**Hand-over after the visit: vacuum cup set**

The customer is a specialist maker of vacuum handling parts who sells through dealers. They want a round vacuum suction cup on a support, for robots and lifting frames that move sheet metal, glass, wood panels and polished stone.

Dealers want one set on the shelf that makes up two grippers. One is for clean panels at up to 80 °C and must leave no marks. The other is for hot or oily sheet at up to 200 °C. One draws its air through the machine's hollow stem, the other through a hose beside a solid stem. Users must be able to pair either duty with either feed.

- Volume: 5,000 sets a year.
- Rated pull: 83 N (8.3 kg) per gripper, straight off the face, at 75 kPa of vacuum. The theoretical pull must be three times that.
- Room: an 80 mm circle per gripper, and at most 20 mm from the stem's seat to the load.
- Mass: at most 130 g per gripper, since the robots carry many.
- Landing: it must seal on a sheet that lies 2° askew.
- Thin sheet: 0.8 mm steel may dish by no more than 0.1 mm.
- Wear: the user renews whatever wears by hand, at the machine, without tools.
- Stem: M12 × 1.75, sealing with a washer of 19 mm outside diameter.
- Hose: 8 mm bore, on a G1/4 (ISO 228) fitting with a 17 mm hexagon and 6 mm of thread, standing parallel to the stem.

Works cost should stay under €18 a set, and spares must be cheap enough for dealers to stock.

The maker has lathes, mills, sheet-metal and welding shops, moulding presses and an assembly room. Regular suppliers do castings, plastics, springs, plating and anodising.

The designer's answer:

## What 83 N asks of the sealed circle

Three times 83 N is 249 N. At 0.075 N/mm² that needs 3,320 mm², a circle of 65 mm. The lip therefore lands on 65 mm, and its edge is at 66 mm.

The other cases are:

- **Askew landing:** 65 mm × tan 2° = 2.3 mm of lip travel.
- **Thin sheet:** 75 kPa tries to suck it into the cup.
- **Heat and oil:** rubber grows more than metal, so a seal that relies on stretch goes slack.

There is no driven axis. The only movement is the rubber's own.

## Flat lip, loose rubber, common metal

| Choice | Taken | Alternative, and why it loses |
|---|---|---|
| Form of cup | Flat, one lip | Bellows: a 10 mm support and 3.5 mm floor leave 6.5 mm of the 20 mm. A fold with two 2.1 mm walls leaves 2.3 mm of travel, no more than a flat lip gives, and the load can sway. |
| Rubber to metal | Stretched over a flange | Bonded: every worn lip scraps a metal disc, and two duties times two feeds take four complete grippers instead of two. |
| Side feed | Port in the back, channel in the front face | Port in the rim: G1/4 is 13.2 mm across and the disc is 10 mm thick. |
| Air into the cup | One central opening | A 5 mm hole in the floor under the port: it meets the port over only 14% of a turn, so the user would have to line it up. |

The set is one cup fitted on a plain support, with a second cup and a side-feed support packed loose. Either cup fits either support at any angle.

## Holding and sealing the rubber on the disc

The support has a 60 mm body and a 64 mm flange, 3 mm high. The cup's socket and groove are 59 and 63 mm. The rubber is thus stretched by 1.6 to 1.7%, and this hoop tension is the seal, without O-ring or glue. At 80 °C the natural rubber cup's growth leaves only about 0.5% of stretch, and the rubber slackens with time; whether that still seals has to be worked out and tested. If it does not, this cup needs a raised floor like the hot cup's. The socket wall closes behind the flange and overlaps it by 2 mm all round.

A 2.2 mm bevel brings the flange's front face down to 59.6 mm, so it enters the socket's bevelled and rounded mouth, 61.6 mm at the rim, before any stretching starts.

With the seal at the 60 mm body, the outside air presses the cup on with 2,827 mm² × 0.075 = 212 N. That is 2.6 times the rated pull. At the theoretical 249 N the flange's grip has to hold the other 37 N. It also holds the cup when it is peeled off a load or blown off.

**Hot cup.** Fluoroelastomer grows about 0.14 mm per metre and degree more than aluminium. Over 120 degrees that is 1.7%, so the stretch is gone at about 140 °C. The hot cup's floor therefore rises 0.4 mm towards the rim. Its groove is 2.6 mm high there and pinches the 3 mm flange on both faces, by 13% of the flange's height. I estimate 10% remains at 200 °C with oil swell, still to be tested.

## Lip, studs and air way

The lip plane lies 2.5 mm beyond the stud tips, which covers the 2.3 mm of an askew landing. A groove on the outside, with its root at 56.5 mm, parts the lip from the socket wall so that it bends alone. The lip tapers from about 2.1 mm at the neck to 0.9 mm at the edge.

Two staggered rings of 16 domed studs, 2.6 mm across and 1 mm high, sit on 44.5 and 35 mm. They do two jobs:

- **Support for thin sheet.** A 0.8 mm steel sheet resting freely on a 65 mm circle would dish by about 0.5 mm. On the 35 mm ring it is (35/65)⁴ of that, about 0.05 mm. This takes the ring as rigid and leaves out the pull outside it. The studs yield, those over the side-feed channel most, so the dish on yielding studs has to be worked out before release; if it passes 0.1 mm, the studs must be wider.
- **Air way.** At first touch the inner ring leaves about 110 × 1 − 16 × 1.9 = 80 mm², against 50 mm² in the hose. I expect the gap to close to about 0.6 mm under the rated load, and to 0.3 mm at full vacuum with nothing pulling, when little air is left to move. Both cups are 60 Shore A, because softer studs would squash flat.

The metal stays 4.5 mm behind the stud tips and cannot touch the load.

## Side feed through the front face

The port stands 21.3 mm off centre. The fitting's hexagon reaches 9.8 mm from its own axis and the stem's washer 9.5 mm, so 2.0 mm is left between them.

A channel 14 mm wide and 4 mm deep runs from the port to the cup's central opening, roofed by the cup's floor. Its section is 56 mm². The 4 mm depth leaves 6 mm of metal for the fitting's thread.

The channel lies to one side of the line between the holes. On that line its inner end would sit 6 mm from the centre, right at the M12 thread. Set aside, it leaves 1.8 mm of metal to that thread. That end still lies well inside the 27.5 mm opening, whichever way the cup is turned.

## Force path into the stem

The pull passes from the load by air pressure to the support, and through the thread into the stem. The plain support has 8.7 mm of whole thread. Taking half of its cylinder as working area, 249 N / (½ × π × 12 × 8.7) = 1.5 MPa, which is trivial for aluminium.

## Materials and processes at 5,000 sets

| Piece | Material | Process | What it asks of the shape |
|---|---|---|---|
| Support | Aluminium 6061-T6, anodised | Turned from 65 mm bar in two chuckings | Round throughout, flange under 65 mm |
| Port support | Same | Turned the same way, then one mill set-up | Port and channel both cut from the front face |
| Grey cup | Non-marking natural rubber, 60 Shore A | Compression moulded | Socket stretches off its core; a split ring frees the outer groove |
| Green cup | Fluoroelastomer, 60 Shore A | Compression moulded, post-cured | Own tool, for its raised floor |

**Metal.** The support has 27.8 cm³: 75 g in aluminium, 218 g in steel, which breaks the mass limit. Turning needs no casting die, and both supports share the same turned disc.

**Rubber.** Silicone takes the heat but swells in oil and can leave traces that spoil lacquer. Nitrile does not last at 200 °C. Fluoroelastomer takes both heat and oil but is dear, so only the hot cup gets it. Lip face and studs are formed in one piece of steel, so no flash line crosses the seal.

On the port support, the port is drilled and tapped while the metal is whole. The channel is milled afterwards, and its edges are chamfered 0.3 mm to spare the rubber.

## Bought parts, hoses and fitting

The set contains no bought parts and no cables. Stem, washer, hose, fitting, pump and valve belong to the machine.

1. Wash the support; check the cup for nicks and flash.
2. Wet the socket with soapy water.
3. Work the cup over the bevelled flange from one side until it snaps in and its rim is level with the support's back.
4. Test for leaks on clean glass.
5. Pack the second cup and support loose.

For service, peel the worn cup off and push a new one onto the same support. The stem must end short of the support's front face, 10 mm from its seat.

## Check against the brief

| Target | Verdict |
|---|---|
| 83 N, three times in theory | Met by area at the nominal 65 mm: 249 N on the sealed circle, with nothing in hand, so the moulds must keep 65 mm as the least size; the flange's grip above 212 N is to be tested |
| 80 mm circle | Met: 69 mm with the wall stretched |
| 20 mm to the load | Met: 17 mm |
| 130 g | Met: 102 g specified for the clean-panel unit, 98 g worked from its sizes; about 111 g with the hot cup on the plain support |
| 2° askew | Met on travel: 2.3 of 2.5 mm; sealing to be tested |
| 0.1 mm dish | Not shown: about 0.05 mm on rigid studs; yielding ones to be worked out, then tested |
| No marks, 80 °C | To be tested on stone and glass, with the socket's seal at 80 °C |
| 200 °C and oil | To be tested |
| Either duty on either feed | Met: common flange and central opening |
| Renewal by hand | No tools needed by design; effort to be tested |
| M12 stem, G1/4 fitting | Threads and room met; the seal on the narrow port seat is to be tested |
| €18 a set | Not costed, nor are the spares: turning, moulding and both rubbers have to be priced. Served by renewable rubber, one turned disc for both supports, and dear rubber only in the hot cup |

Weak spots that stay open:

- The flat seat round the port narrows to 1.7 mm at the disc's edge, so the fitting needs a narrow washer or thread sealant. A corner of its hexagon can also overhang the disc by 1.1 mm. The buyer has yet to say whether the fitting seals within 17 mm and may overhang; if not, the port must move into the 2.0 mm left beside the stem's washer, or the 60 mm body must grow.
- The cup's floor may sag about 0.5 mm into the channel, which would leave roughly 51 mm², barely the hose's 50 mm². The sag has to be worked out, hot rubber included; if it is deeper, the channel needs a rib to hold the floor up, and more width to make up for the rib, since width alone would let the floor sag further.
- Post-curing may shrink the hot cup further. It would then grip harder, so the first samples must be measured and the mould corrected to suit.

design.py (build123d, millimetres) builds the pieces and their assembly, and ends with product, the parts list, where each made piece names the folder of its shop programs. Its other words: bodies: what moves as one, the first standing still; joins: how the copies of a body hold; order: each copy with the way it comes from, and how far; show: about six seconds of the product at work; stands: false if it is held, hung or bolted down; mounted: what a wall, door or bench holds; beside: lies by the product; part_of: the larger machine; limbs: a latch, tab or flap that bends as part of its piece; carries: the load of its use; yearly: how many are made in a year; spec: the ratings, loads, sizes and flows of such a product; tools: tool points with their payload.

FILE: design.py
"""Round flat vacuum cup, 65 mm, on its support; beside it, not yet fitted, the cup and the support for side feed."""
from math import copysign, cos, pi, radians, sin

from build123d import *


# Support: front face on z = 0, flat back on top
BODY_D = 60
SUPPORT_H = 10
FLANGE_D = 64
FLANGE_H = 3
FLANGE_BEVEL = 2.2  # on the front edge, leads the flange through the socket's mouth
FLANGE_EDGE_R = 0.3
FLANGE_ROOT_R = 0.5
BACK_CHAMFER = 0.2
STEM_D, STEM_PITCH = 12, 1.75  # M12 to ISO 261, for the machine's stem, which seals on the flat back
STEM_SINK_BACK_D = 14
STEM_SINK_FRONT_D = 12.6
PORT_D, PORT_PITCH = 13.157, 1.337  # G1/4 to ISO 228, for a hose fitting
PORT_SINK_D = 13.6
PORT_OFFSET = 21.3
# Air channel in the front face: 56 mm2 from the port to the cup's opening, for a hose of 8 bore (50 mm2)
CHANNEL_W = 14
CHANNEL_DEPTH = 4  # leaves 6 of whole thread, which is as far as the fitting may reach
CHANNEL_FROM, CHANNEL_TO = 13, 19  # centres of its ends, clear of the stem's thread and of the sealing rim
CHANNEL_Y = -CHANNEL_W / 2  # one flank lies on the line of the two holes
CHANNEL_CHAMFER = 0.3  # spares the rubber floor

# Cup: sealing edge on z = 0, socket up
# The fitted cup too is drawn free, as moulded, 0.5 into the metal; its wall really stretches to 69
CUP_H = 17
WALL_D = 68
WALL_H = 11
WALL_EDGE_R = 0.8
STRETCH = 1  # socket and groove are this much smaller than the metal, and seal on it
SOCKET_D = BODY_D - STRETCH
GROOVE_D = FLANGE_D - STRETCH
# Above 140 C, or swollen by oil, the stretch is gone; so the green cup also seals on both faces of the flange
HOT_PINCH = 0.4  # its floor rises this much to the rim, outside port and channel: a squeeze of 13%, and 10% at 200 C and swollen
MOUTH_BEVEL = 0.9
MOUTH_R = 1  # blends the bevel into rim and socket
CORNER_R = 0.5
FLOOR_Z = CUP_H - SUPPORT_H  # the support's back lies level with the rim
FLOOR_T = 3.5
FIELD_Z = FLOOR_Z - FLOOR_T
FIELD_D = 50
OPENING_D = 27.5
BORDER_D = 31.5
BORDER_DEPTH = 1
BORDER_R = 0.3
OPENING_T = 1.2  # the sunk border thins to this at the opening
SEAL_D = 65  # the circle on which the free lip lands
LIP_D = 66
LIP_EDGE_T = 0.9
LIP_EDGE_R = 0.3
LIP_CONE_D = 62.5  # where the cone, drawn on, meets the sealing plane
LIP_FLARE_R = 4
NECK_D = 56.5  # root of the groove that lets the lip bend by itself
NECK_Z = 4.4
NECK_GAP = 1
STUD_D = 2.6
STUD_H = 1
STUD_COUNT = 16  # in each ring
OUTER_STUDS_D = 44.5
INNER_STUDS_D = 35
STUD_PITCH = 360 / STUD_COUNT

# The lip at work
LIP_BEND = 28  # degrees, a stroke of 2.5, until it lies in the plane of the stud tips
LIP_ROOT_R = 27.2  # it bends about the middle of its neck
LIP_SECTOR = 22.5  # degrees
LIP_FROM_R = 24  # just outside the studs
LIP_MID_R = 30.5

# Rating: a third of what the vacuum gives on the sealed circle
VACUUM_BAR = 0.75
RATED_N = round(pi / 4 * SEAL_D**2 * VACUUM_BAR / 10 / 3)  # 83
PAYLOAD_KG = 8.3
HOSE_BORE = 8

UNIT_AT = (49, 19.5)  # middle of the support's back
UNIT_TILT = 33
UNIT_HEADING = -8
GREEN_CUP_AT = (-53.5, 5.5)
GREEN_CUP_HEADING = -88
PORT_SUPPORT_AT = (17, -53)
PORT_HEADING = -29


def corners(sketch, *points):
    """The sketch's corners nearest to these (radius, height) points."""
    return [sketch.vertices().sort_by_distance((r, z, 0))[0] for r, z in points]


def make_support():
    """Flanged disc with the central thread, through which the air is drawn."""
    # The grey cup is fed through the stem, so it takes this basic support without the side port
    back_edge, root, shoulder = (BODY_D / 2, SUPPORT_H), (BODY_D / 2, FLANGE_H), (FLANGE_D / 2, FLANGE_H)
    with BuildPart() as support:
        with BuildSketch(Plane.XZ) as section:
            Polygon((0, 0), (FLANGE_D / 2 - FLANGE_BEVEL, 0), (FLANGE_D / 2, FLANGE_BEVEL), shoulder, root, back_edge, (0, SUPPORT_H), align=None)
            fillet(corners(section, shoulder), FLANGE_EDGE_R)
            fillet(corners(section, root), FLANGE_ROOT_R)
            chamfer(corners(section, back_edge), BACK_CHAMFER)
        revolve(axis=Axis.Z)
        with Locations(Plane.XY.offset(SUPPORT_H)):
            CounterSinkHole(STEM_D / 2, STEM_SINK_BACK_D / 2, counter_sink_angle=90)
        with Locations(Plane.YX):
            CounterSinkHole(STEM_D / 2, STEM_SINK_FRONT_D / 2, counter_sink_angle=90)
    return support.part


def make_port_support():
    """The same disc with a gas thread off centre, for a hose beside a solid stem."""
    disc = make_support()
    with BuildPart() as support:
        add(disc)
        # The cup's floor roofs the channel, whose inner end lies in the central opening however the cup is turned
        with BuildSketch(), Locations(((CHANNEL_FROM + CHANNEL_TO) / 2, CHANNEL_Y)):
            SlotCenterToCenter(CHANNEL_TO - CHANNEL_FROM, CHANNEL_W)
        extrude(amount=CHANNEL_DEPTH, mode=Mode.SUBTRACT)
        chamfer(support.edges(Select.LAST).group_by(Axis.Z)[0], CHANNEL_CHAMFER)
        with Locations(Plane((PORT_OFFSET, 0, SUPPORT_H), z_dir=(0, 0, 1)), Plane((PORT_OFFSET, 0, 0), z_dir=(0, 0, -1))):
            CounterSinkHole(PORT_D / 2, PORT_SINK_D / 2, counter_sink_angle=90)
    return support.part


def moulded_cup(pinch):
    """Lip, studded floor and socket in one moulding; the air leaves through the central opening."""
    border_z, shoulder_z = FIELD_Z + BORDER_DEPTH, FLOOR_Z + FLANGE_H
    opening = (OPENING_D / 2, FLOOR_Z)
    border = [(OPENING_D / 2, FLOOR_Z - OPENING_T), (BORDER_D / 2, border_z), (BORDER_D / 2, FIELD_Z)]
    lip_root, flare = (FIELD_D / 2, FIELD_Z), (LIP_CONE_D / 2, 0)
    lip_edge = [(LIP_D / 2, 0), (LIP_D / 2, LIP_EDGE_T)]
    neck = [(NECK_D / 2 + NECK_GAP / 2, NECK_Z - NECK_GAP / 2), (NECK_D / 2 + NECK_GAP / 2, NECK_Z + NECK_GAP / 2)]
    wall_foot, rim = (WALL_D / 2, CUP_H - WALL_H), (WALL_D / 2, CUP_H)
    mouth, shoulder = [(SOCKET_D / 2 + MOUTH_BEVEL, CUP_H), (SOCKET_D / 2, CUP_H - MOUTH_BEVEL)], (SOCKET_D / 2, shoulder_z)
    groove = [(GROOVE_D / 2, shoulder_z), (GROOVE_D / 2, FLOOR_Z + FLANGE_BEVEL), (GROOVE_D / 2 - FLANGE_BEVEL, FLOOR_Z + pinch)]
    with BuildPart() as cup:
        with BuildSketch(Plane.XZ) as section:
            with BuildLine():
                Polyline(neck[1], wall_foot, rim, *mouth, shoulder, *groove, opening, *border, lip_root, flare, *lip_edge, neck[0])
                ThreePointArc(neck[0], (NECK_D / 2, NECK_Z), neck[1])
            make_face()
            fillet(corners(section, flare), LIP_FLARE_R)
            fillet(corners(section, *lip_edge), LIP_EDGE_R)
            fillet(corners(section, opening, border[1]), BORDER_R)
            fillet(corners(section, rim), WALL_EDGE_R)
            fillet(corners(section, wall_foot, shoulder, *groove), CORNER_R)
            fillet(corners(section, *mouth), MOUTH_R)
        revolve(axis=Axis.Z)
        # Two staggered rings of domed studs: they stop the lip, and the air passes between them
        dome_r = (STUD_D**2 / 4 + STUD_H**2) / (2 * STUD_H)
        with Locations((0, 0, FIELD_Z - STUD_H + dome_r)):
            for ring_d, start in ((OUTER_STUDS_D, 0), (INNER_STUDS_D, STUD_PITCH / 2)):
                with PolarLocations(ring_d / 2, STUD_COUNT, start):
                    Sphere(dome_r, arc_size2=0, align=None)
    return cup.part


def make_grey_cup():
    """The cup for glass, wood and stone, to 80 C."""
    return moulded_cup(pinch=0)


def make_green_cup():
    """The cup for hot or oily loads, to 200 C, whose groove squeezes the flange. It fits either support at any angle."""
    return moulded_cup(pinch=HOT_PINCH)


UNIT_Z = (WALL_D / 2 - WALL_EDGE_R) * sin(radians(UNIT_TILT)) + WALL_EDGE_R * (1 - cos(radians(UNIT_TILT)))
UNIT = Pos(*UNIT_AT, UNIT_Z) * Rot(0, 0, UNIT_HEADING) * Rot(180 + UNIT_TILT, 0, 0) * Pos(0, 0, -CUP_H)
PORT_SUPPORT = Location((*PORT_SUPPORT_AT, 0), PORT_HEADING)


def point(x, y, z):
    """A point of the fitted cup, in the product's frame."""
    return list((UNIT * Pos(x, y, z)).position)


def port_point(x, y, z):
    """A point of the side-port support, in the product's frame."""
    return list((PORT_SUPPORT * Pos(x, y, z)).position)


def way(x, y, z):
    """A direction of the fitted cup, in the product's frame."""
    return list((UNIT * Pos(x, y, z)).position - UNIT.position)


def lip_span(angle):
    """How far a sector of the lip reaches along an axis that lies at this angle to its middle."""
    share = cos(radians(angle))
    if abs(share) > 0.7:  # outward, from just beyond the studs
        return sorted((share * LIP_FROM_R, copysign(WALL_D / 2, share)))
    return sorted(LIP_MID_R * cos(radians(angle + side * LIP_SECTOR / 2)) for side in (-1, 1))


def lip_sector(angle):
    """A sector of the lip, which bends about the tangent to the neck."""
    c, s = cos(radians(angle)), sin(radians(angle))
    box = list(zip(lip_span(angle), lip_span(angle - 90), (-1, FIELD_Z - 0.1)))
    return {"name": f"lip {angle:g}", "of": "Grey cup-1", "box": box, "at": point(LIP_ROOT_R * c, LIP_ROOT_R * s, NECK_Z), "axis": way(s, -c, 0), "range": [0, LIP_BEND]}


LIP = {k * LIP_SECTOR: lip_sector(k * LIP_SECTOR) for k in range(round(360 / LIP_SECTOR))}


def pressed(middle, slant=0):
    """The lip on a load: shares of its full bend, at the middle and more on one side than on the other."""
    return {limb["name"]: round(LIP_BEND * (middle + slant * cos(radians(angle))), 1) for angle, limb in LIP.items()}


if __name__ == "__main__":
    assembly = Compound(children=[
        UNIT * Pos(0, 0, FLOOR_Z) * make_support(),  # Support-1
        UNIT * make_grey_cup(),  # Grey cup-1
        Location((*GREEN_CUP_AT, 0), GREEN_CUP_HEADING) * make_green_cup(),  # Green cup-1
        PORT_SUPPORT * make_port_support(),  # Port support-1
    ])

product = {
    "name": "Round flat vacuum cup with support, 65 mm",
    "yearly": 5000,
    "pieces": {
        "Support": {"folder": "support", "material": "aluminium 6061-T6", "finish": "#0570b4 anodised aluminium"},
        "Port support": {"folder": "port_support", "material": "aluminium 6061-T6", "finish": "#0570b4 anodised aluminium"},
        # Both cups are 60 Shore A: softer studs would squash flat and shut the air way
        "Grey cup": {"folder": "grey_cup", "material": "rubber NR", "finish": "#b9bdc5 rubber"},
        "Green cup": {"folder": "green_cup", "material": "rubber FKM", "finish": "#27604b rubber"},
    },
    "bodies": {"support": ["Support-1", "Grey cup-1"]},
    "joins": [["Grey cup-1", "Support-1", "snap"]],  # no barb: the whole wall stretches over the flange and hugs the body
    "order": [
        {"put": ["Support-1"]},
        {"put": ["Grey cup-1"], "from": way(0, 0, -1), "travel": 2 * SUPPORT_H},  # wetted, and worked on from one side
        {"put": ["Green cup-1", "Port support-1"], "from": [0, 0, 1], "travel": 2 * CUP_H},
    ],
    "limbs": list(LIP.values()),
    "show": [
        {"move": pressed(0.4, 0.4), "seconds": 1.2},  # it lands on a sheet that lies a little askew
        {"move": pressed(1), "seconds": 0.8},  # the vacuum draws the sheet onto the studs
        {"move": pressed(1), "seconds": 1},  # it carries
        {"move": pressed(0), "seconds": 0.8},  # vented, the lip springs back
        {"move": pressed(1), "seconds": 1.2},  # the next sheet, met square
        {"move": pressed(0), "seconds": 1},
    ],
    "carries": [{"on": ["Grey cup-1"], "newtons": RATED_N, "way": way(0, 0, -1)}],
    "spec": {
        "grams": 102,  # one cup on its support; the two loose pieces beside it are a second unit
        "mates": [["Support-1", "M12"], ["Port support-1", "M12"], ["Port support-1", "G1/4"]],
        "flows": [
            {"of": "air", "bar": -VACUUM_BAR, "in": point(0, 0, FIELD_Z + BORDER_DEPTH), "out": point(0, 0, CUP_H - 1), "bore": HOSE_BORE},  # central feed
            {"of": "air", "bar": -VACUUM_BAR, "in": port_point(CHANNEL_FROM, CHANNEL_Y, CHANNEL_DEPTH / 2), "out": port_point(PORT_OFFSET, 0, SUPPORT_H - 1), "bore": HOSE_BORE},  # side feed
        ],
    },
    # No drives or cables: pump, valve and vacuum switch belong to the machine, whose stem holds the support
    "stands": False,
    "mounted": ["Support-1"],
    "part_of": "robot's vacuum gripper",
    "beside": ["Green cup-1", "Port support-1"],
    "tools": [{"on": "Grey cup-1", "at": point(0, 0, FIELD_Z - STUD_H), "payload_kg": PAYLOAD_KG}],
}
